We need a round, full-rim spectacle frame for prescription lenses. Independent opticians keep asking for one for adults with strong prescriptions, who want small lenses because big ones get thick at the edge. Keep the lenses under 50 mm wide, with their centres 66 mm apart to suit our customers' eyes. I'm planning on 3,000 a year over all colours. It has to leave the shop at about €25, demonstration lenses included, and weigh no more than 40 g. I don't want it to look like a flat cut-out: give it some relief along the brow, carried on into the sides.

Heads run from 135 to 155 mm wide, and ears sit 100 to 110 mm behind the front. A wide head pushes each side outward with about 3 N at the ear end, and it mustn't stay bent. People also take glasses off one-handed, so allow 2 N up or down at the same place. The sides should stay where the hand leaves them, and either may be folded first. Folded, it goes into our case, which is 160 mm long inside. It lives on sweaty skin and has to pass ISO 12870, nickel release included.

The optician must be able to change lenses with a small screwdriver, and fit the frame to nose and ears with ordinary pliers and warm air. Lenses come off the edger with the usual 110 to 120 degree ridge, sometimes 0.1 mm undersize. The maker is a small metalworking shop. They can't swage or drill long thin holes, and their bender takes only plain stock.

# The design

**What the face and the optician ask for**

The 3 N at the ear end acts about 133 mm behind the hinge, so the hinge region sees 3 × 133 = 400 N·mm. That moment sizes the sheet. The 2 N up or down sizes the hinge tongue. Lens changes and the 40 g limit settle how the lenses are held.

**Design decisions**

1. **Lens size: 44 mm, with 22 mm between.** Together they give the 66 mm between centres. The lens is 41.8 mm high and a little flatter at the top, so it cannot turn in its rim.

2. **A thin front with a hidden lens clamp.** The alternative is a front plate with the lens groove cut into it. The vee is 1.4 mm wide and needs walls, so the plate would be about 2.4 mm thick. The front would then weigh 24 g in place of 12 g, and the frame about 44 g even without separate eyewires. It would also need a split through the visible rim. I use 1.2 mm sheet with a split eyewire behind it.

3. **Stainless steel, not titanium.** Titanium would save mass that the limit doesn't demand, and it costs more to buy and to join. At €25 I choose quarter-hard 304 strip, which yields at 520 MPa. The bridge is 5.7 mm high and lies about 144 mm ahead of the load: 3 × 144 / (5.7 × 1.2² / 6) = 316 MPa, taken as a flat section.

4. **Relief by a pressed step.** A step 0.6 mm deep runs along the brow and on into the temples. The sheet keeps one thickness, so the relief adds almost no mass.

5. **Temples that are their own springs.** Spring hinges would grip a range of heads, but they add small pieces and cost. Instead, each 1 mm temple leans out 2°, then curves in 8° and twists 10° over 25 mm. Free, the tips stand an estimated 128 mm apart at the ears, less than the narrowest head. Just behind the hinge foot the blade is 6.6 mm high: 3 × 129 / (6.6 × 1² / 6) = 352 MPa, and I allow 400 for the step. At 0.8 mm thick it would see about 550 MPa and stay bent.

6. **A friction hinge with a solid stop.** A 1.8 mm tongue on the front runs in a 1.82 mm slot on the temple. The fork round it fills the flat below the step, so the room for the tongue is made downward, and the blade's lower edge follows. An M1.4 screw draws the two outer eyes onto it. To hold against 0.2 N at the tip takes 27 N·mm; with two faces at about 1.1 mm radius and friction of 0.2, that is 60 N of clamp. Opening ends when the blade's end meets the back of the end piece, about 1.9 mm outboard of the screw axis. The stop carries 400 / 1.9 = 210 N on about 3.5 mm², or 60 MPa, so both faces stay unpainted.

7. **An eyewire that takes up small lenses.** Only its top is soldered to the front. Below that it stands 0.2 mm clear and springs open. With a true lens seated, the two closing blocks are 0.4 mm apart, which is 0.4 / π = 0.127 mm on the diameter. That covers a lens 0.1 mm small. The blocks hide behind the end pieces.

8. **Ear tips in two layers.** The tail runs 53 mm into the tip and through its bend, to hold the shape that the optician gives it. The shop can't bore that deep, so two acetate layers, each with half the bed, are cemented round the tail. The tail stays flat because the shop can't swage. The bend starts about 100 mm behind the front.

9. **Bought nose pads on bendable arms.** Standard silicone pads sit in small boxes on 1 mm wire arms. They rock about 8° either way to settle on the nose, and pliers set the rest.

**Making 3,000 a year**

- **Front and temples:** laser-cut blanks, which save blanking dies, then pressed, trimmed, polished and painted. The front's openings are pierced after forming. The temples' bow and twist are rolled in as one slanted bend before the step is pressed; their stop ends are ground.
- **Eyewires:** plain flat stainless wire wound to a ring, then the vee and relief milled, as the bender takes no profiled wire. Both faces are alike, so one piece serves left and right.
- **Hinge halves:** nickel silver, milled from bar and drilled; the temple half is also slit and tapped. They need no dies.
- **Closing blocks and pad boxes:** nickel silver, sawn from drawn section, drilled, and tapped where threaded.
- **Pad arms:** bent stainless wire, with inside radii of at least one wire diameter.
- **Ear tips:** milled from acetate sheet.
- **Bought:** demonstration lenses, pads with their cores, and all screws, with locking lacquer.

Paint covers the nickel alloys. Threads, lens grooves, hinge faces, stops and closing faces are masked.

**Putting it together**

1. Solder the closing blocks to the eyewires with a 0.4 mm spacer, then the eyewire tops to the front.
2. Solder the pad boxes to their arms, then the arms and front hinges to the front.
3. Solder the temple hinges to the temples.
4. Clean, mask, paint and bake.
5. Cement the tip layers round the tails and buff the seams.
6. Spring each eyewire open, bring the lens in from behind and low, slide it up into the groove, and tighten the closing screw.
7. Fit the pads and their screws.
8. Slide the temples on, drive the hinge screws and set the friction.
9. True the frame and fold it.

**Check against the brief**

- **Lens under 50 mm, centres at 66 mm:** met, 44 mm and 66 mm.
- **Mass up to 40 g:** met, about 35 g: front 12, temples with hinges and tips 13.5, eyewires and small metal 4.5, lenses and pads 4.5.
- **Relief along brow and sides:** met by the step.
- **3 N outward:** not shown yet. The sum gives at most about 400 MPa against 520 as rolled, but solder heat can soften the strip beside the hinge foot, where the stress peaks. To be tested on soldered samples; if they stay bent, the blade must be thicker.
- **2 N up or down:** to be tested. The tongue sees 2 × 135 / (3 × 1.8² / 6) = 167 MPa, and soldering softens it. At 1.48 mm thick it would see 247 MPa, and I estimate that it would take a set somewhere between 1.6 and 2.8 N, so 2 N could bend it for good. At 1.8 mm the low estimate is 1.6 × (1.8 / 1.48)² = 2.4 N. Soldered samples must take the 2 N without a set before release.
- **Heads of 135 to 155 mm:** grip to be tested. The rolled bend springs back, so the rolls must be set on the first blanks of each batch.
- **Ears 100 to 110 mm back:** met; the bend starts at about 100 mm and the optician can move it.
- **Sides stay put:** to be tested; it depends on how the screw is set.
- **Either side folds first:** met. The second stops on the first after about 83°, where the first swings 87.6°.
- **160 mm case:** met, 143 mm folded.
- **Lens change, usual ridge, 0.1 mm undersize:** not met yet, as the plain closing block must be longer (see below). The fit is met on paper for a 110° ridge; a 120° one rests on the groove's edges and is to be tested. A lens 0.1 mm small leaves 0.4 − 0.1π = 0.09 mm of gap for errors in the groove's length, so the milling tolerance has to be set to suit. Two cautions remain. The groove lies only 1.2 mm behind the front sheet, so thick lenses need their ridge near the front edge; how thick an edge clears the pad boxes and the folded sides has still to be worked out. And on a true lens about half a turn of the screw past first grip is enough: driven home, it pulls an estimated 250 N, off-centre on the solder. An optician may well do that, and on the plain block's seat, 2 mm wide and 1.5 mm long, it makes about 250 × 1.4 / (2 × 1.5² / 6) = 467 MPa, too much to ask of silver solder. So the block must be lengthened: 2.5 mm would bring this down to 168 MPa, and needs a longer screw.
- **Fitting with pliers and warm air:** provided for by the wire arms and the metal-cored acetate; to be tried.
- **ISO 12870:** to be tested, above all nickel release at the masked hinge faces.
- **€25:** not costed. Laser blanks, stainless steel, die-free hinges and bought pads, lenses and screws serve it, but parts and labour must be priced at 3,000 a year before release.

design.py (build123d, millimetres) builds the pieces and their assembly, and ends with product, the parts list, where each made piece names the folder of its shop programs. Its other words: bodies: what moves as one, the first standing still; joins: how the copies of a body hold; joints: a tree, each at 0 in the pose drawn; after: joints that move first; holds_by: the pair that keeps a setting, or hand, or load; lifted: off the floor for this move; stops: copies that meet at the end of a range; order: each copy with the way it comes from, and how far; show: about six seconds of the product at work; yearly: how many are made in a year; spec: the ratings, loads, sizes and flows of such a product.

FILE: design.py
from math import cos, degrees, radians, tan

from build123d import *

# Pieces are drawn as worn: x across, y backward, z up. Left and right are as seen from the front.
# A chain is a list of tangent arcs (radius, degrees; + turns left) and straights (length, 0).

# Lens: a plano demonstration lens, a little flatter at the top so that it cannot turn
LENS_W, LENS_GAP = 44, 22
LENS_X = (LENS_W + LENS_GAP) / 2
LENS_CHAIN = [(19, 60), (25, 60), (19, 60), (LENS_W / 2, 180)]
LENS_T, LENS_CURVE, RIDGE_ANGLE = 1.2, 130, 110  # base 4, with the standard ridge of an optician's edger

# Sheet of the front and the temples, and the step that is pressed along their tops
STEP_H, STEP_RISE = 1.2, 1.5  # its height, and from its middle up to the edge
FRONT_T, BLADE_T, STEP_DEPTH = 1.2, 1, 0.6

# Front: the upper and lower edges run from the middle outward
FRONT_W, CORNER_R, LIP_SHORT, LENS_COVER = 136.4, 0.6, 0.7, 0.7
BROW_Z, BRIDGE_CHAIN = 11, [(22, -12), (13, 12)]
BROW_CHAIN = [(2, 53), (30.8, -101), (7, 43.5)]
NOSE_Z, NOSE_CHAIN = 5.3, [(18, -11), (3.5, -59), (10.5, 0), (24.2, 152), (1.8, 0), (4, -78)]
BRIDGE_BOW, WRAP = 0.9, 5

# Eyewire and its closing block
WIRE_W, WIRE_H, GROOVE_DEPTH = 2.4, 0.8, 0.5  # the standard vee for the lens ridge; milled in flat wire in place of being rolled
WIRE_BACK = WIRE_H - GROOVE_DEPTH
SEAM_Z, RELIEF = 9, 0.2  # below this height the wire stands clear of the front, so that solder and paint leave it free
BLOCK_W, BLOCK_R, BLOCK_TAPPED_L, BLOCK_PLAIN_L = 2.8, 0.3, 2.5, 1.5
SPLIT_AT, SPLIT_W = 16, 0.5  # degrees up the first arc; the gap between the wire's ends
BLOCK_GAP = 0.4  # left as a lens of true size seats, so that the screw still squeezes one that is 0.1 small across
SIDE_R, SIDE_ANGLE = LENS_CHAIN[0]
SPLIT_HALF = degrees(SPLIT_W / 2 / SIDE_R)
WIRE_CHAIN = [(SIDE_R, SIDE_ANGLE - SPLIT_AT - SPLIT_HALF), *LENS_CHAIN[1:], (SIDE_R, SPLIT_AT - SPLIT_HALF)]

# Standard spectacle screws M1.4 and M1: thread, pitch, length, head diameter, head height
SCREW = (1.4, 0.3, 4, 2, 0.7)  # its rounded tip stands just proud under the hinge
CLOSING_SCREW = (1.4, 0.3, 4, 2, 0.7)
PAD_SCREW = (1, 0.25, 3.4, 1.6, 0.5)
SCREW_SLOT, CLEAR_D, PAD_CLEAR_D = 0.3, 1.5, 1.1

# Hinge: the screw draws the two eyes of the fork against the eye of the lug, and their friction holds the temple
HINGE_U, HINGE_Z = 32.9, 5.3  # from the lens centre
BARREL_D, FORK_FOOT_L = 3, 5.3
HINGE_Y, TILT = 4, 8  # behind the end piece; tilt of the front
EYE_T, SLOT_W, TAPPED_EYE_T, LUG_EYE_T = 1, 1.82, 1.3, 1.8  # upper eye, slot, lower eye, middle eye
SLOT_Y, SEAT_D, SEAT_DEPTH = 1.7, 2.1, 0.4
FORK_TOP, FORK_H = 1.75, EYE_T + SLOT_W + TAPPED_EYE_T  # the top stays below the step of the blade
EYE_Z = FORK_TOP - EYE_T - SLOT_W / 2  # the middle of the slot and of the lug's eye
LUG_SOLE_W, LUG_L, LUG_FOOT_H, LUG_NECK_L, FORK_FOOT_T, HINGE_R = 2.3, 4.4, 3.2, 1.9, 1.3, 0.8

# Temple, drawn open and measured from the middle of the hinge
BLADE_TOP, BLADE_BOTTOM, BLADE_RISE = 4.1, -2.42, 1.1
BELLY_Y, BELLY_TOP, BELLY_BOTTOM, BELLY_R = 52, 5.1, -2.3, 30
BUTT_R, NOTCH_DEPTH = 0.4, STEP_DEPTH + 0.2
BLADE_X, SPLAY = 1.9, 2  # the open blade leans outward
BOW_L, BOW, TWIST = 25, 8, 10  # behind the belly it curves and twists inward, so that the tip lies on the head behind the ear
BOW_R = BOW_L / radians(BOW)

# Tail: the blade runs on as the core of the ear tip, through the bend and into the paddle, and keeps the shape that the optician gives it
TAIL_Z, TAIL_DROOP = 1.4, 4
TAIL_BEND_AT, TAIL_BEND, TAIL_BEND_R, TAIL_DROP_L = 26.5, 33, 28, 27
TAIL_ROOT_H, TAIL_ROOT_R = 3, 12  # the blade blends into it without a shoulder, and it tapers to the bend
TAIL_H, TAIL_END_R = 1.6, 0.7  # it stays flat, in place of being swaged round

# Ear tip, measured from its mouth along the tail
TIP_MOUTH_H, TIP_NECK_H, TIP_EDGE_R = 4.3, 3.8, 1
PADDLE_AT, PADDLE_R = (55.8, -19.8), 6
EAR_BENDS = [(27, 27.5), (30, 43)]  # radius and degrees of the upper and the lower edge
TIP_T, TAIL_PLAY, GLUE_LINE = 3.2, 0.15, 0.04  # thickness; room at the tail's edges and on its flats
BED_DEPTH = BLADE_T / 2 + GLUE_LINE  # two mirrored layers are laminated round the tail, in place of one tip with a deep bore

# Nose pad, a standard screw-in one, measured from its screw; the screw from the lens centre
PAD_U, PAD_Z, PAD_LEAN = -21.6, -3.7, 19
PAD_L, PAD_T, PAD_EDGE_R, PAD_DOME_R = 15.5, 1.8, 0.4, 35
PAD_W, PAD_Y, PAD_BACK, PAD_SHIFT = 7, 7.5, 1.3, 1.2  # the stem stands ahead of the pad's middle
PAD_SPLAY = 24 + WRAP  # as the flank of a nose
CORE_L, CORE_W, CORE_T, CORE_TAPER = 10, 4, 1, 10  # the tapered rim keys the core in the silicone
STEM_H, STEM_T, STEM_HOLE_D, PAD_ROCK = 2.3, 1.2, 1.25, 8  # the core rocks loosely on its screw until it meets the box
BOX_H, BOX_W, BOX_L, BOX_WALL, BOX_R = 4.6, 3.4, 2, 1, 0.3
ARM_D, ARM_R, ARM_LAP, ARM_RISE, ARM_FOOT, ARM_SPLAY = 1, 1.5, 2.6, 2, 3, 8
ARM_LOOP_R = ((PAD_Y - FRONT_T - ARM_D / 2) / cos(radians(ARM_SPLAY)) - ARM_LAP / 2 - ARM_R) / 2
ARM_CHAIN = [(ARM_LAP, 0), (ARM_R, -90), (ARM_RISE, 0), (ARM_LOOP_R, 180), (ARM_FOOT, 0)]

FOLD = {-1: 87.6, 1: 83.15}
REST_Z, REST_ROLL, REST_PITCH = 16.96, 4.25, -64.2
POSE = Pos(0, 0, REST_Z) * Rot(0, REST_ROLL, 0) * Rot(REST_PITCH, 0, 0)


def trace(start, heading, chain, grow=0.0, to_x=None):
    """The line of a chain, moved to its right by grow, and run on straight to to_x."""
    way = Vector(1, 0).rotate(Axis.Z, heading)
    at = Vector(start) + way.rotate(Axis.Z, -90) * grow
    with BuildLine(mode=Mode.PRIVATE) as line:
        for size, angle in chain:
            edge = JernArc(at, way, size + (grow if angle > 0 else -grow), angle) if angle else Line(at, at + way * size)
            at, way = edge @ 1, edge % 1
        if to_x:
            Line(at, at + way * ((to_x - at.X) / way.X))
    return line.wire()


def lens_shape(grow):
    return Face(trace((LENS_W / 2, 0), 90, LENS_CHAIN, grow))


def ridge():
    """The lens shape with the vee of its edge."""
    return extrude(Plane.XZ * lens_shape(0), amount=3, both=True, taper=90 - RIDGE_ANGLE / 2, mode=Mode.PRIVATE)


def rounded(corners):
    """A polygon of corners (x, y, radius)."""
    with BuildSketch(mode=Mode.PRIVATE) as shape:
        Polygon(*[corner[:2] for corner in corners], align=None)
        for x, y, radius in corners:
            if radius:
                fillet(shape.vertices().sort_by_distance((x, y))[0], radius)
    return shape.sketch


def step_section(thick, reach, depth=STEP_DEPTH):
    """A cut through stepped sheet: x is depth behind the face, y is height over the middle of the step."""
    with BuildSketch(mode=Mode.PRIVATE) as section:
        with BuildLine():
            for x, y in ((0, 0), (thick, -thick / 3)):
                ramp = Bezier((x, y - STEP_H / 2), (x, y - STEP_H / 6), (x + depth, y + STEP_H / 6), (x + depth, y + STEP_H / 2))
                Line((x, -reach), ramp @ 0)
                Line(ramp @ 1, (x + depth, reach))
            Line((0, -reach), (thick, -reach))
            Line((depth, reach), (depth + thick, reach))
        make_face()
    return section.face()


def front_sheet():
    """The front as pressed, before it is trimmed: two flat halves that lean back, and the bridge that bows forward between them."""
    valley, reach = trace((0, BROW_Z), 0, BRIDGE_CHAIN) @ 1, 40
    step_z, far = valley.Y - STEP_RISE, FRONT_W / 2 + 10
    with BuildPart(mode=Mode.PRIVATE) as half:
        for up, depth in ((-1, 0), (1, STEP_DEPTH)):  # face and lip
            crease = trace(valley, 0, BROW_CHAIN, STEP_RISE - up * STEP_H, far)
            with BuildSketch(Plane.XZ.offset(-depth)):
                with BuildLine():
                    add(crease)
                    Polyline(crease @ 1, ((crease @ 1).X, step_z + up * reach), (valley.X, step_z + up * reach), crease @ 0)
                make_face()
            extrude(amount=-FRONT_T)
        with BuildSketch(Plane.YZ.offset(valley.X)), Locations((0, step_z)):
            add(step_section(FRONT_T, STEP_H))
        sweep(path=Plane.XZ * trace(valley, 0, BROW_CHAIN, STEP_RISE, far - 1))
    wrapped = Pos(LENS_X, 0) * Rot(0, 0, WRAP) * Pos(-LENS_X, 0)
    root, ribs = (wrapped * Pos(valley.X, 0)).position, []
    for t in [k / 4 for k in range(-4, 5)]:
        hump = 1 - t * t
        y = root.Y - root.X * tan(radians(WRAP)) * hump / 2 - BRIDGE_BOW * hump**2
        ribs.append(Pos(root.X * t, y, step_z + (BROW_Z - valley.Y) * hump**2) * Rot(0, 0, WRAP * t) * (Plane.YZ * step_section(FRONT_T, reach)))
    with BuildPart(mode=Mode.PRIVATE) as sheet:
        add(wrapped * half.part)
        mirror(about=Plane.YZ)
        loft(ribs)
    return sheet.part


def front_outline():
    with BuildSketch(mode=Mode.PRIVATE) as outline:
        with BuildLine():
            brow = trace((0, BROW_Z), 0, BRIDGE_CHAIN + BROW_CHAIN, to_x=FRONT_W / 2 - LIP_SHORT)
            nose = trace((0, NOSE_Z), 0, NOSE_CHAIN, to_x=FRONT_W / 2)
            add([brow, nose])
            Polyline(brow @ 1, (FRONT_W / 2, (brow @ 1).Y - STEP_RISE - STEP_H / 2), nose @ 1)
            mirror(about=Plane.YZ)
        make_face()
        fillet([v for v in outline.vertices() if abs(v.X) > FRONT_W / 2 - 2 * LIP_SHORT], CORNER_R)
    return outline.sketch


def make_front():
    with BuildPart() as front:
        add(front_sheet())
        with BuildSketch(Plane.XZ.offset(10)):
            add(front_outline())
            with Locations((-LENS_X, 0), (LENS_X, 0)):
                add(lens_shape(-LENS_COVER), mode=Mode.SUBTRACT)
        extrude(amount=-20, mode=Mode.INTERSECT)
    return front.part


def make_lens():
    with BuildPart() as lens:
        add(ridge())
        centre = (LENS_CURVE**2 - (LENS_W / 2 - LENS_COVER) ** 2) ** 0.5
        with Locations((0, centre, lens_shape(0).bounding_box().center().Y)):
            Sphere(LENS_CURVE + LENS_T / 2, rotation=(0, 0, 90), mode=Mode.INTERSECT)
            Sphere(LENS_CURVE - LENS_T / 2, rotation=(0, 0, 90), mode=Mode.SUBTRACT)
    return lens.part


def make_eyewire():
    """Open at the outer side. Only its top lies on the front and is soldered; the rest springs open to take the lens."""
    with BuildPart() as eyewire:
        with BuildSketch(Plane.XZ):
            add(lens_shape(WIRE_BACK))
            add(lens_shape(-GROOVE_DEPTH), mode=Mode.SUBTRACT)
        extrude(amount=WIRE_W / 2, both=True)
        add(ridge(), mode=Mode.SUBTRACT)
        with Locations((0, -WIRE_W / 2, SEAM_Z), (0, WIRE_W / 2, SEAM_Z)):
            Box(2 * LENS_W, 2 * RELIEF, LENS_W, align=(Align.CENTER, Align.CENTER, Align.MAX), mode=Mode.SUBTRACT)
        with BuildSketch(Plane.XZ), Locations(Pos(LENS_W / 2 - SIDE_R, 0) * Rot(0, 0, SPLIT_AT)):
            Polygon((0, 0), *[(LENS_W, LENS_W * tan(radians(a))) for a in (-SPLIT_HALF, SPLIT_HALF)], align=None)
        extrude(amount=WIRE_W, both=True, mode=Mode.SUBTRACT)
    return eyewire.part


def closing_block(length, hole):
    with BuildPart() as block:
        with BuildSketch():
            RectangleRounded(BLOCK_W, BLOCK_W, BLOCK_R)
            Circle(hole / 2, mode=Mode.SUBTRACT)
        extrude(amount=length)
    return block.part


def make_tapped_block():
    return closing_block(BLOCK_TAPPED_L, CLOSING_SCREW[0])


def make_plain_block():
    return closing_block(BLOCK_PLAIN_L, CLEAR_D)


def slotted_screw(d, pitch, length, head_d, head_h):
    with BuildPart() as screw:
        Cylinder(head_d / 2, head_h, align=(Align.CENTER, Align.CENTER, Align.MIN))
        Cylinder(d / 2, length, align=(Align.CENTER, Align.CENTER, Align.MAX))
        ends = screw.edges().filter_by(GeomType.CIRCLE).sort_by(Axis.Z)
        fillet([ends[0], ends[-1]], pitch)
        with Locations((0, 0, head_h)):
            Box(head_d, SCREW_SLOT, head_h, mode=Mode.SUBTRACT)
    return screw.part


def make_hinge_screw():
    return slotted_screw(*SCREW)


def make_closing_screw():
    return slotted_screw(*CLOSING_SCREW)


def make_pad_screw():
    return slotted_screw(*PAD_SCREW)


def lug_plan():
    """As wide as the barrel up to the foot, which narrows to clear the open temple."""
    half = [(BARREL_D / 2, 0), (BARREL_D / 2, -LUG_NECK_L), (LUG_SOLE_W / 2, -LUG_L)]
    with BuildSketch(mode=Mode.PRIVATE) as plan:
        Circle(BARREL_D / 2)
        Polygon(*[(-x, y) for x, y in half], *half[::-1], align=None)
    return plan.sketch


def make_front_hinge():
    """One eye on a foot whose slanted sole gives the front its tilt."""
    with BuildPart() as hinge:
        with BuildSketch():
            add(lug_plan())
        extrude(amount=LUG_FOOT_H / 2, both=True)
        split(bisect_by=Plane.ZX.rotated((TILT, 0, 0)).offset(-HINGE_Y))
        with Locations(*[(0, -LUG_NECK_L, EYE_Z + z * (LUG_FOOT_H + LUG_EYE_T) / 2) for z in (-1, 1)]):
            Box(2 * BARREL_D, 2 * HINGE_Y, LUG_FOOT_H, align=(Align.CENTER, Align.MIN, Align.CENTER), mode=Mode.SUBTRACT)
        Hole(CLEAR_D / 2)
    return hinge.part


def fork_plan():
    with BuildSketch(mode=Mode.PRIVATE) as plan:
        Circle(BARREL_D / 2)
        with Locations((BLADE_X, -BARREL_D / 2)):
            Rectangle(BLADE_X, BARREL_D / 2, align=(Align.MAX, Align.MIN))
            Rectangle(FORK_FOOT_T, FORK_FOOT_L, align=(Align.MAX, Align.MIN))
        fillet([v for v in plan.vertices() if 0 < v.X < BLADE_X - 0.1 and 0 < v.Y < BARREL_D], HINGE_R)
    return plan.sketch


def make_right_temple_hinge():
    """Two eyes on a foot: the upper one is counterbored, the lower one threaded."""
    with BuildPart() as hinge:
        with BuildSketch(Plane.XY.offset(FORK_TOP)):
            add(fork_plan())
        extrude(amount=-FORK_H)
        with Locations((0, SLOT_Y, EYE_Z)):
            Box(2 * BARREL_D, 2 * BARREL_D, SLOT_W, align=(Align.CENTER, Align.MAX, Align.CENTER), mode=Mode.SUBTRACT)
        with Locations((0, 0, FORK_TOP)):
            CounterBoreHole(CLEAR_D / 2, SEAT_D / 2, SEAT_DEPTH, depth=FORK_TOP)
            Hole(SCREW[0] / 2)
    return hinge.part


def make_left_temple_hinge():
    return mirror(make_right_temple_hinge(), Plane.YZ)


def bow(t, side=1):
    """The middle of the sheet at the height of the tail: t is 0 at the belly and 1 at the mouth of the tip."""
    belly = Rot(0, 0, -side * (WRAP + SPLAY)) * Rot(BLADE_RISE, 0, 0) * Pos(side * (BLADE_X + BLADE_T / 2), BELLY_Y, TAIL_Z)
    return belly * Pos(-side * BOW_R, 0, 0) * Rot(0, 0, side * BOW * t) * Pos(side * BOW_R, 0, 0) * Rot(0, side * TWIST * t, 0)


def mouth(side=1):
    return bow(1, side) * Plane.YZ.location * Rot(0, 0, -TAIL_DROOP)


def tail_corners(play=0.0):
    """Corners (x, y, radius) from the mouth along the lower edge, and back along the upper one."""
    edges = []
    for up in (-1, 1):
        half = up * (TAIL_H / 2 + play)
        end = Vector(TAIL_BEND_AT, 0) + Vector(TAIL_DROP_L + play, half).rotate(Axis.Z, -TAIL_BEND)
        bend = (TAIL_BEND_AT + half * tan(radians(TAIL_BEND / 2)), half, TAIL_BEND_R + half)
        edges.append([(0, up * (TAIL_ROOT_H / 2 + play), 0), bend, (end.X, end.Y, TAIL_END_R + play)])
    return edges[0] + edges[1][::-1]


def temple_sheet():
    """The right temple as pressed, before it is trimmed; the step runs out along the bow."""
    across = Plane((BLADE_T / 2, 0, BLADE_TOP - STEP_RISE - TAIL_Z), x_dir=(-1, 0, 0), z_dir=(0, 1, 0))
    ribs = [bow(t) * (across * step_section(BLADE_T, 30, STEP_DEPTH * (1 - t**4))) for t in [k / 4 for k in range(5)]]
    with BuildPart(mode=Mode.PRIVATE) as sheet:
        loft(ribs)
        extrude(ribs[0], amount=BELLY_Y + 15, dir=way(bow(0), 0, -1, 0))
        extrude(ribs[-1], amount=TAIL_BEND_AT + TAIL_DROP_L + 15, dir=way(bow(1), 0, 1, 0))
    return sheet.part


def temple_outline():
    """Trimmed along the end piece, so that the whole slanted end lies flat on it as the opening stop; its notch clears the front's lip."""
    def butt(z, back=0.0, radius=0.0):
        return (back - HINGE_Y) / cos(radians(TILT)) - z * tan(radians(TILT)), z, radius

    notch = BLADE_TOP - STEP_RISE - STEP_H
    tail = [(*tuple((mouth() * Pos(x, y)).position)[1:], radius or TAIL_ROOT_R) for x, y, radius in tail_corners()]
    return rounded([butt(BLADE_BOTTOM, 0, BUTT_R), (BELLY_Y, BELLY_BOTTOM, BELLY_R), *tail, (BELLY_Y, BELLY_TOP, BELLY_R),
                    butt(BLADE_TOP, NOTCH_DEPTH, BUTT_R), butt(notch + STEP_H, NOTCH_DEPTH), butt(notch)])


def make_right_temple():
    with BuildPart() as temple:
        add(temple_sheet())
        with BuildSketch(Plane.YZ):
            add(temple_outline())
        extrude(amount=20, both=True, mode=Mode.INTERSECT)
    return temple.part


def make_left_temple():
    return mirror(make_right_temple(), Plane.YZ)


def tip_outline():
    with BuildSketch(mode=Mode.PRIVATE) as outline:
        with BuildLine():
            edges = []
            for up, (radius, angle) in zip((1, -1), EAR_BENDS):
                end, z = Vector(PADDLE_AT) + Vector(0, up * PADDLE_R).rotate(Axis.Z, -angle), up * TIP_NECK_H / 2
                edges.append(FilletPolyline((0, up * TIP_MOUTH_H / 2), (end.X + (end.Y - z) / tan(radians(angle)), z), end, radius=radius))
            top, low = edges
            Line(top @ 0, low @ 0)
            TangentArc(top @ 1, low @ 1, tangent=top % 1)
        make_face()
    return outline.sketch


def make_ear_tip():
    """One layer, with half of the bed for the tail."""
    with BuildPart() as tip:
        with BuildSketch():
            add(tip_outline())
        extrude(amount=TIP_T / 2)
        fillet([e for e in tip.edges().group_by(Axis.Z)[-1] if e.center().X > 0.1], TIP_EDGE_R)
        with BuildSketch():
            add(rounded(tail_corners(TAIL_PLAY)))
        extrude(amount=BED_DEPTH, mode=Mode.SUBTRACT)
    return tip.part


def make_ear_tip_cover():
    return mirror(make_ear_tip(), Plane.XY)


def make_pad_arm():
    """A gooseneck: one end lies along the top of the pad box, the other on the back of the rim."""
    with BuildPart() as arm:
        with BuildSketch(Plane.XZ):
            Circle(ARM_D / 2)
        sweep(path=Plane.YZ * trace((0, 0), 180, ARM_CHAIN))
    return arm.part


def make_pad_box():
    with BuildPart() as box:
        with BuildSketch(Plane.YZ):
            RectangleRounded(BOX_W, BOX_H, BOX_R)
            Rectangle(BOX_W - 2 * BOX_WALL, BOX_H - 2 * BOX_WALL, mode=Mode.SUBTRACT)
        extrude(amount=BOX_L / 2, both=True)
        for d, way in ((PAD_SCREW[0], 1), (PAD_CLEAR_D, -1)):
            with BuildSketch(Plane.XZ):
                Circle(d / 2)
            extrude(amount=way * BOX_W, mode=Mode.SUBTRACT)
    return box.part


def make_pad_core():
    with BuildPart() as core:
        with BuildSketch(Plane.YZ.offset(-PAD_BACK - CORE_T)), Locations((PAD_SHIFT, 0)):
            SlotOverall(CORE_L, CORE_W, rotation=90)
        extrude(amount=CORE_T, taper=CORE_TAPER)
        with BuildSketch(Plane.XZ):
            Circle(STEM_H / 2)
            Rectangle(PAD_BACK, STEM_H, align=(Align.MAX, Align.CENTER))
            Circle(STEM_HOLE_D / 2, mode=Mode.SUBTRACT)
        extrude(amount=STEM_T / 2, both=True)
    return core.part


def make_nose_pad():
    with BuildPart() as pad:
        with BuildSketch(Plane.YZ.offset(-PAD_BACK)), Locations((PAD_SHIFT, 0)):
            Ellipse(PAD_L / 2, PAD_W / 2, rotation=90)
        extrude(amount=-2 * PAD_T)
        with Locations((PAD_DOME_R - PAD_BACK - PAD_T, PAD_SHIFT, 0)):
            Sphere(PAD_DOME_R, mode=Mode.INTERSECT)
        fillet([e for e in pad.edges() if e.geom_type != GeomType.LINE], PAD_EDGE_R)
        add(make_pad_core(), mode=Mode.SUBTRACT)
    return pad.part


# Where things sit; side is -1 for left and 1 for right
SIDES = (-1, 1)


def rim(side):
    return POSE * Pos(side * LENS_X, 0, 0) * Rot(0, 0, side * WRAP)


def groove(side):
    return rim(side) * Pos(0, FRONT_T + WIRE_W / 2, 0)


def closure(side, along):
    return rim(side) * Pos(side * (LENS_W / 2 - SIDE_R), FRONT_T + RELIEF + BLOCK_W / 2, 0) * Rot(0, -side * SPLIT_AT, 0) * Pos(side * (SIDE_R + WIRE_BACK + BLOCK_W / 2), 0, along)


def pivot(side):
    return rim(side) * Pos(side * HINGE_U, FRONT_T + HINGE_Y, HINGE_Z) * Rot(0, side * WRAP * tan(radians(TILT)), 0) * Rot(-TILT, 0, 0)


def folded(side):
    return pivot(side) * Rot(0, 0, side * FOLD[side])


def fork(side):
    return folded(side) * Rot(0, 0, -side * (WRAP + SPLAY))


def tail(side):
    return folded(side) * mouth(side)


def arm(side, splay=ARM_SPLAY):
    return rim(side) * Pos(side * PAD_U, PAD_Y, PAD_Z) * Rot(0, -side * PAD_LEAN, 0) * Rot(0, 0, -side * splay)


def socket(side):
    return arm(side, PAD_SPLAY) * Rot(0, 90 - 90 * side, 0)


def way(place, *direction):
    return (place * Pos(*direction)).position - place.position

if __name__ == "__main__":
    lens, eyewire, tip, cover = make_lens(), make_eyewire(), make_ear_tip(), make_ear_tip_cover()
    assembly = Compound(children=[
        POSE * make_front(),  # Front-1
        *[groove(s) * Rot(0, 0, 90 - 90 * s) * eyewire for s in SIDES],  # Eyewire
        *[groove(s) * lens for s in SIDES],  # Lens
        *[closure(s, BLOCK_GAP / 2) * make_tapped_block() for s in SIDES],  # Tapped block
        *[closure(s, -BLOCK_GAP / 2 - BLOCK_PLAIN_L) * make_plain_block() for s in SIDES],  # Plain block
        *[closure(s, -BLOCK_GAP / 2 - BLOCK_PLAIN_L) * Rot(180, 0, 0) * make_closing_screw() for s in SIDES],  # Closing screw
        *[pivot(s) * make_front_hinge() for s in SIDES],  # Front hinge
        fork(-1) * make_left_temple_hinge(),  # Left temple hinge-1
        fork(1) * make_right_temple_hinge(),  # Right temple hinge-1
        *[fork(s) * Pos(0, 0, FORK_TOP - SEAT_DEPTH) * make_hinge_screw() for s in SIDES],  # Hinge screw
        folded(-1) * make_left_temple(),  # Left temple-1
        folded(1) * make_right_temple(),  # Right temple-1
        *[tail(s) * tip for s in SIDES],  # Ear tip
        *[tail(s) * cover for s in SIDES],  # Ear tip cover
        *[arm(s) * Pos(0, ARM_LAP / 2, (BOX_H + ARM_D) / 2) * make_pad_arm() for s in SIDES],  # Pad arm
        *[socket(s) * make_pad_box() for s in SIDES],  # Pad box
        *[socket(s) * make_pad_core() for s in SIDES],  # Pad core
        *[socket(s) * make_nose_pad() for s in SIDES],  # Nose pad
        *[socket(s) * Pos(0, BOX_W / 2, 0) * Rot(-90, 0, 0) * make_pad_screw() for s in SIDES],  # Pad screw
    ])

RED, FLECKED, STEEL = "#d7303f paint", "#2b2e33 plastic", "stainless steel 316"
STRIP = "stainless steel 304"  # cold-rolled quarter-hard (yield 520 MPa), which takes the step; named without its temper
HANDS = [(-1, 1, "Left"), (1, 2, "Right")]  # side, number of the copy, name
BEHIND = way(POSE, 0, 1, 0)
PAD = "screw-in silicone nose pad 15.5 mm, 50 Shore A, with a polycarbonate core"


def made(name, material, finish, **more):
    return {name: {"folder": name.lower().replace(" ", "_"), "material": material, "finish": finish, **more}}


def bought(name, size):
    d, pitch, length = size[:3]
    return {name: {"bought": f"slotted spectacle screw M{d} x {length} with locking lacquer", "material": STEEL, "finish": "stainless steel",
                   "threads": [{"male": True, "d": d, "pitch": pitch, "from": [0, 0, 0], "to": [0, 0, -length]}]}}


def put(copy, direction, travel=20):
    return {"put": [copy], "from": direction, "travel": travel}


product = {
    "name": "Round metal spectacle frame 44-22-148",
    "yearly": 3000,
    "pieces": {
        **made("Front", STRIP, RED),
        **made("Eyewire", STEEL, RED, flexible=True),
        "Lens": {"bought": "plano demonstration lens, base 4, edged to size", "material": "acrylic", "finish": "clear"},
        **made("Tapped block", "nickel silver", RED),
        **made("Plain block", "nickel silver", RED),
        **made("Front hinge", "nickel silver", RED),
        **made("Left temple hinge", "nickel silver", RED),
        **made("Right temple hinge", "nickel silver", RED),
        **made("Left temple", STRIP, RED),
        **made("Right temple", STRIP, RED),
        **made("Ear tip", "acetate", FLECKED),
        **made("Ear tip cover", "acetate", FLECKED),
        **made("Pad arm", STEEL, RED),
        **made("Pad box", "nickel silver", RED),
        "Pad core": {"bought": PAD, "material": "PC", "finish": "clear"},
        "Nose pad": {"bought": PAD, "material": "silicone", "finish": "clear"},
        **bought("Closing screw", CLOSING_SCREW),
        **bought("Hinge screw", SCREW),
        **bought("Pad screw", PAD_SCREW),
    },
    "bodies": {
        "front": ["Front-1"],
        **{f"{hand} temple": [f"{hand} temple-1", f"{hand} temple hinge-1", f"Ear tip-{n}", f"Ear tip cover-{n}", f"Hinge screw-{n}"] for s, n, hand in HANDS},
        **{f"{hand} pad": [f"Pad core-{n}", f"Nose pad-{n}"] for s, n, hand in HANDS},
    },
    # All solder is silver solder, heated for a few seconds in a jig before the paint goes on
    "joins": [join for s, n, hand in HANDS for join in (
        [f"Eyewire-{n}", "Front-1", "solder"],  # along the top, where they touch
        [f"Tapped block-{n}", f"Eyewire-{n}", "solder"],
        [f"Plain block-{n}", f"Eyewire-{n}", "solder"],
        [f"Front hinge-{n}", "Front-1", "solder"],
        [f"Pad arm-{n}", "Front-1", "solder"],
        [f"Pad box-{n}", f"Pad arm-{n}", "solder"],
        [f"{hand} temple hinge-1", f"{hand} temple-1", "solder"],
        [f"Ear tip-{n}", f"{hand} temple-1", "glue"],  # two-part glue; the bent bed keys the tip against pulling and turning
        [f"Ear tip cover-{n}", f"{hand} temple-1", "glue"],
        [f"Ear tip cover-{n}", f"Ear tip-{n}", "glue"],  # softened with acetone and pressed together; the seam is buffed out
        [f"Lens-{n}", f"Eyewire-{n}", "clamp"],
    )],
    "joints": [
        *[{"name": f"{hand} hinge", "type": "hinge", "on": "front", "moves": f"{hand} temple", "at": pivot(s).position, "axis": way(pivot(s), 0, 0, -s),
           "range": [FOLD[s] - FOLD[-1], FOLD[s]], "after": {f"{other} hinge": FOLD[-s] for side, _, other in HANDS if side != s}, "lifted": True,
           "holds_by": [f"{hand} temple hinge-1", f"Front hinge-{n}"]} for s, n, hand in HANDS],
        *[{"name": f"{hand} pad rock", "type": "hinge", "on": "front", "moves": f"{hand} pad", "at": arm(s).position, "axis": way(socket(s), 0, s, 0),
           "range": [-PAD_ROCK, PAD_ROCK], "holds_by": "load"} for s, n, hand in HANDS],
    ],
    "stops": [
        *[{"joint": f"{hand} hinge", "at": FOLD[s], "between": [f"{hand} temple-1", "Front-1"]} for s, n, hand in HANDS],
        *[{"joint": f"{hand} pad rock", "at": a, "between": [f"Pad core-{n}", f"Pad box-{n}"]} for s, n, hand in HANDS for a in (-PAD_ROCK, PAD_ROCK)],
        *[{"joint": f"{hand} hinge", "at": FOLD[s] - FOLD[-1], "between": [f"Ear tip-{n}" if s < 0 else f"Ear tip cover-{n}", f"Eyewire-{3 - n}"]} for s, n, hand in HANDS],
    ],
    "order": [
        {"put": ["Front-1"]},
        *[step for s, n, hand in HANDS for step in (
            {"group": f"{hand} eyewire", "steps": [{"put": [f"Eyewire-{n}"]}, *[put(f"{kind} block-{n}", way(closure(s, 0), s, 0, 0)) for kind in ("Tapped", "Plain")]]},
            put(f"@{hand} eyewire", BEHIND),
            {"group": f"{hand} arm", "steps": [{"put": [f"Pad arm-{n}"]}, put(f"Pad box-{n}", way(arm(s), 0, 0, -1))]},
            put(f"@{hand} arm", BEHIND),
            put(f"Front hinge-{n}", BEHIND),
        )],
        *[step for s, n, hand in HANDS for step in (
            # The lens comes in low from behind, with the free part of the wire sprung down, and slides up the flank of the fixed groove
            {"put": [f"Lens-{n}"], "path": [way(rim(s), -0.2 * s, 0.8, -1.7), way(rim(s), 0, 1.2, 0), way(rim(s), 2.5 * s, 0.6, 0), way(rim(s), 0, 20, 0)]},
            put(f"Closing screw-{n}", way(closure(s, 0), 0, 0, -1), 6),
            {"put": [f"Pad core-{n}", f"Nose pad-{n}"], "path": [way(socket(s), -3, 0, 0), BEHIND * 20]},
            put(f"Pad screw-{n}", way(socket(s), 0, 1, 0)),
        )],
        *[step for s, n, hand in HANDS for step in (
            {"group": f"{hand} side", "steps": [{"put": [f"{hand} temple-1"]}, put(f"{hand} temple hinge-1", way(fork(s), -s, 0, 0)),
                                                put(f"Ear tip-{n}", way(tail(s), 0, 0, 1)), put(f"Ear tip cover-{n}", way(tail(s), 0, 0, -1))]},
            put(f"@{hand} side", way(fork(s), s, 0, 0)),
            put(f"Hinge screw-{n}", way(pivot(s), 0, 0, 1)),
        )],
    ],
    # A head spreads the temples with 1 to 3 N; a finger presses the bridge toward the table with 5 N
    "spec": {"size": [143, None, None], "grams": 35,
             "loads": [*[{"joint": f"{hand} hinge", "newtons": 3} for s, n, hand in HANDS], {"on": "Front-1", "newtons": 5, "way": [0, 0, -1], "at": (POSE * Pos(0, -LENS_X * tan(radians(WRAP)), NOSE_Z + STEP_RISE)).position}]},
    "show": [
        {"move": {"Right hinge": FOLD[1]}, "seconds": 1.3},
        {"move": {"Left hinge": FOLD[-1]}, "seconds": 1.3},
        {"move": {"Left pad rock": 7, "Right pad rock": 7}, "seconds": 0.5},
        {"move": {"Left pad rock": 0, "Right pad rock": 0}, "seconds": 0.5},
        {"move": {"Left hinge": 0}, "seconds": 1.3},
        {"move": {"Right hinge": 0}, "seconds": 1.3},
    ],
}
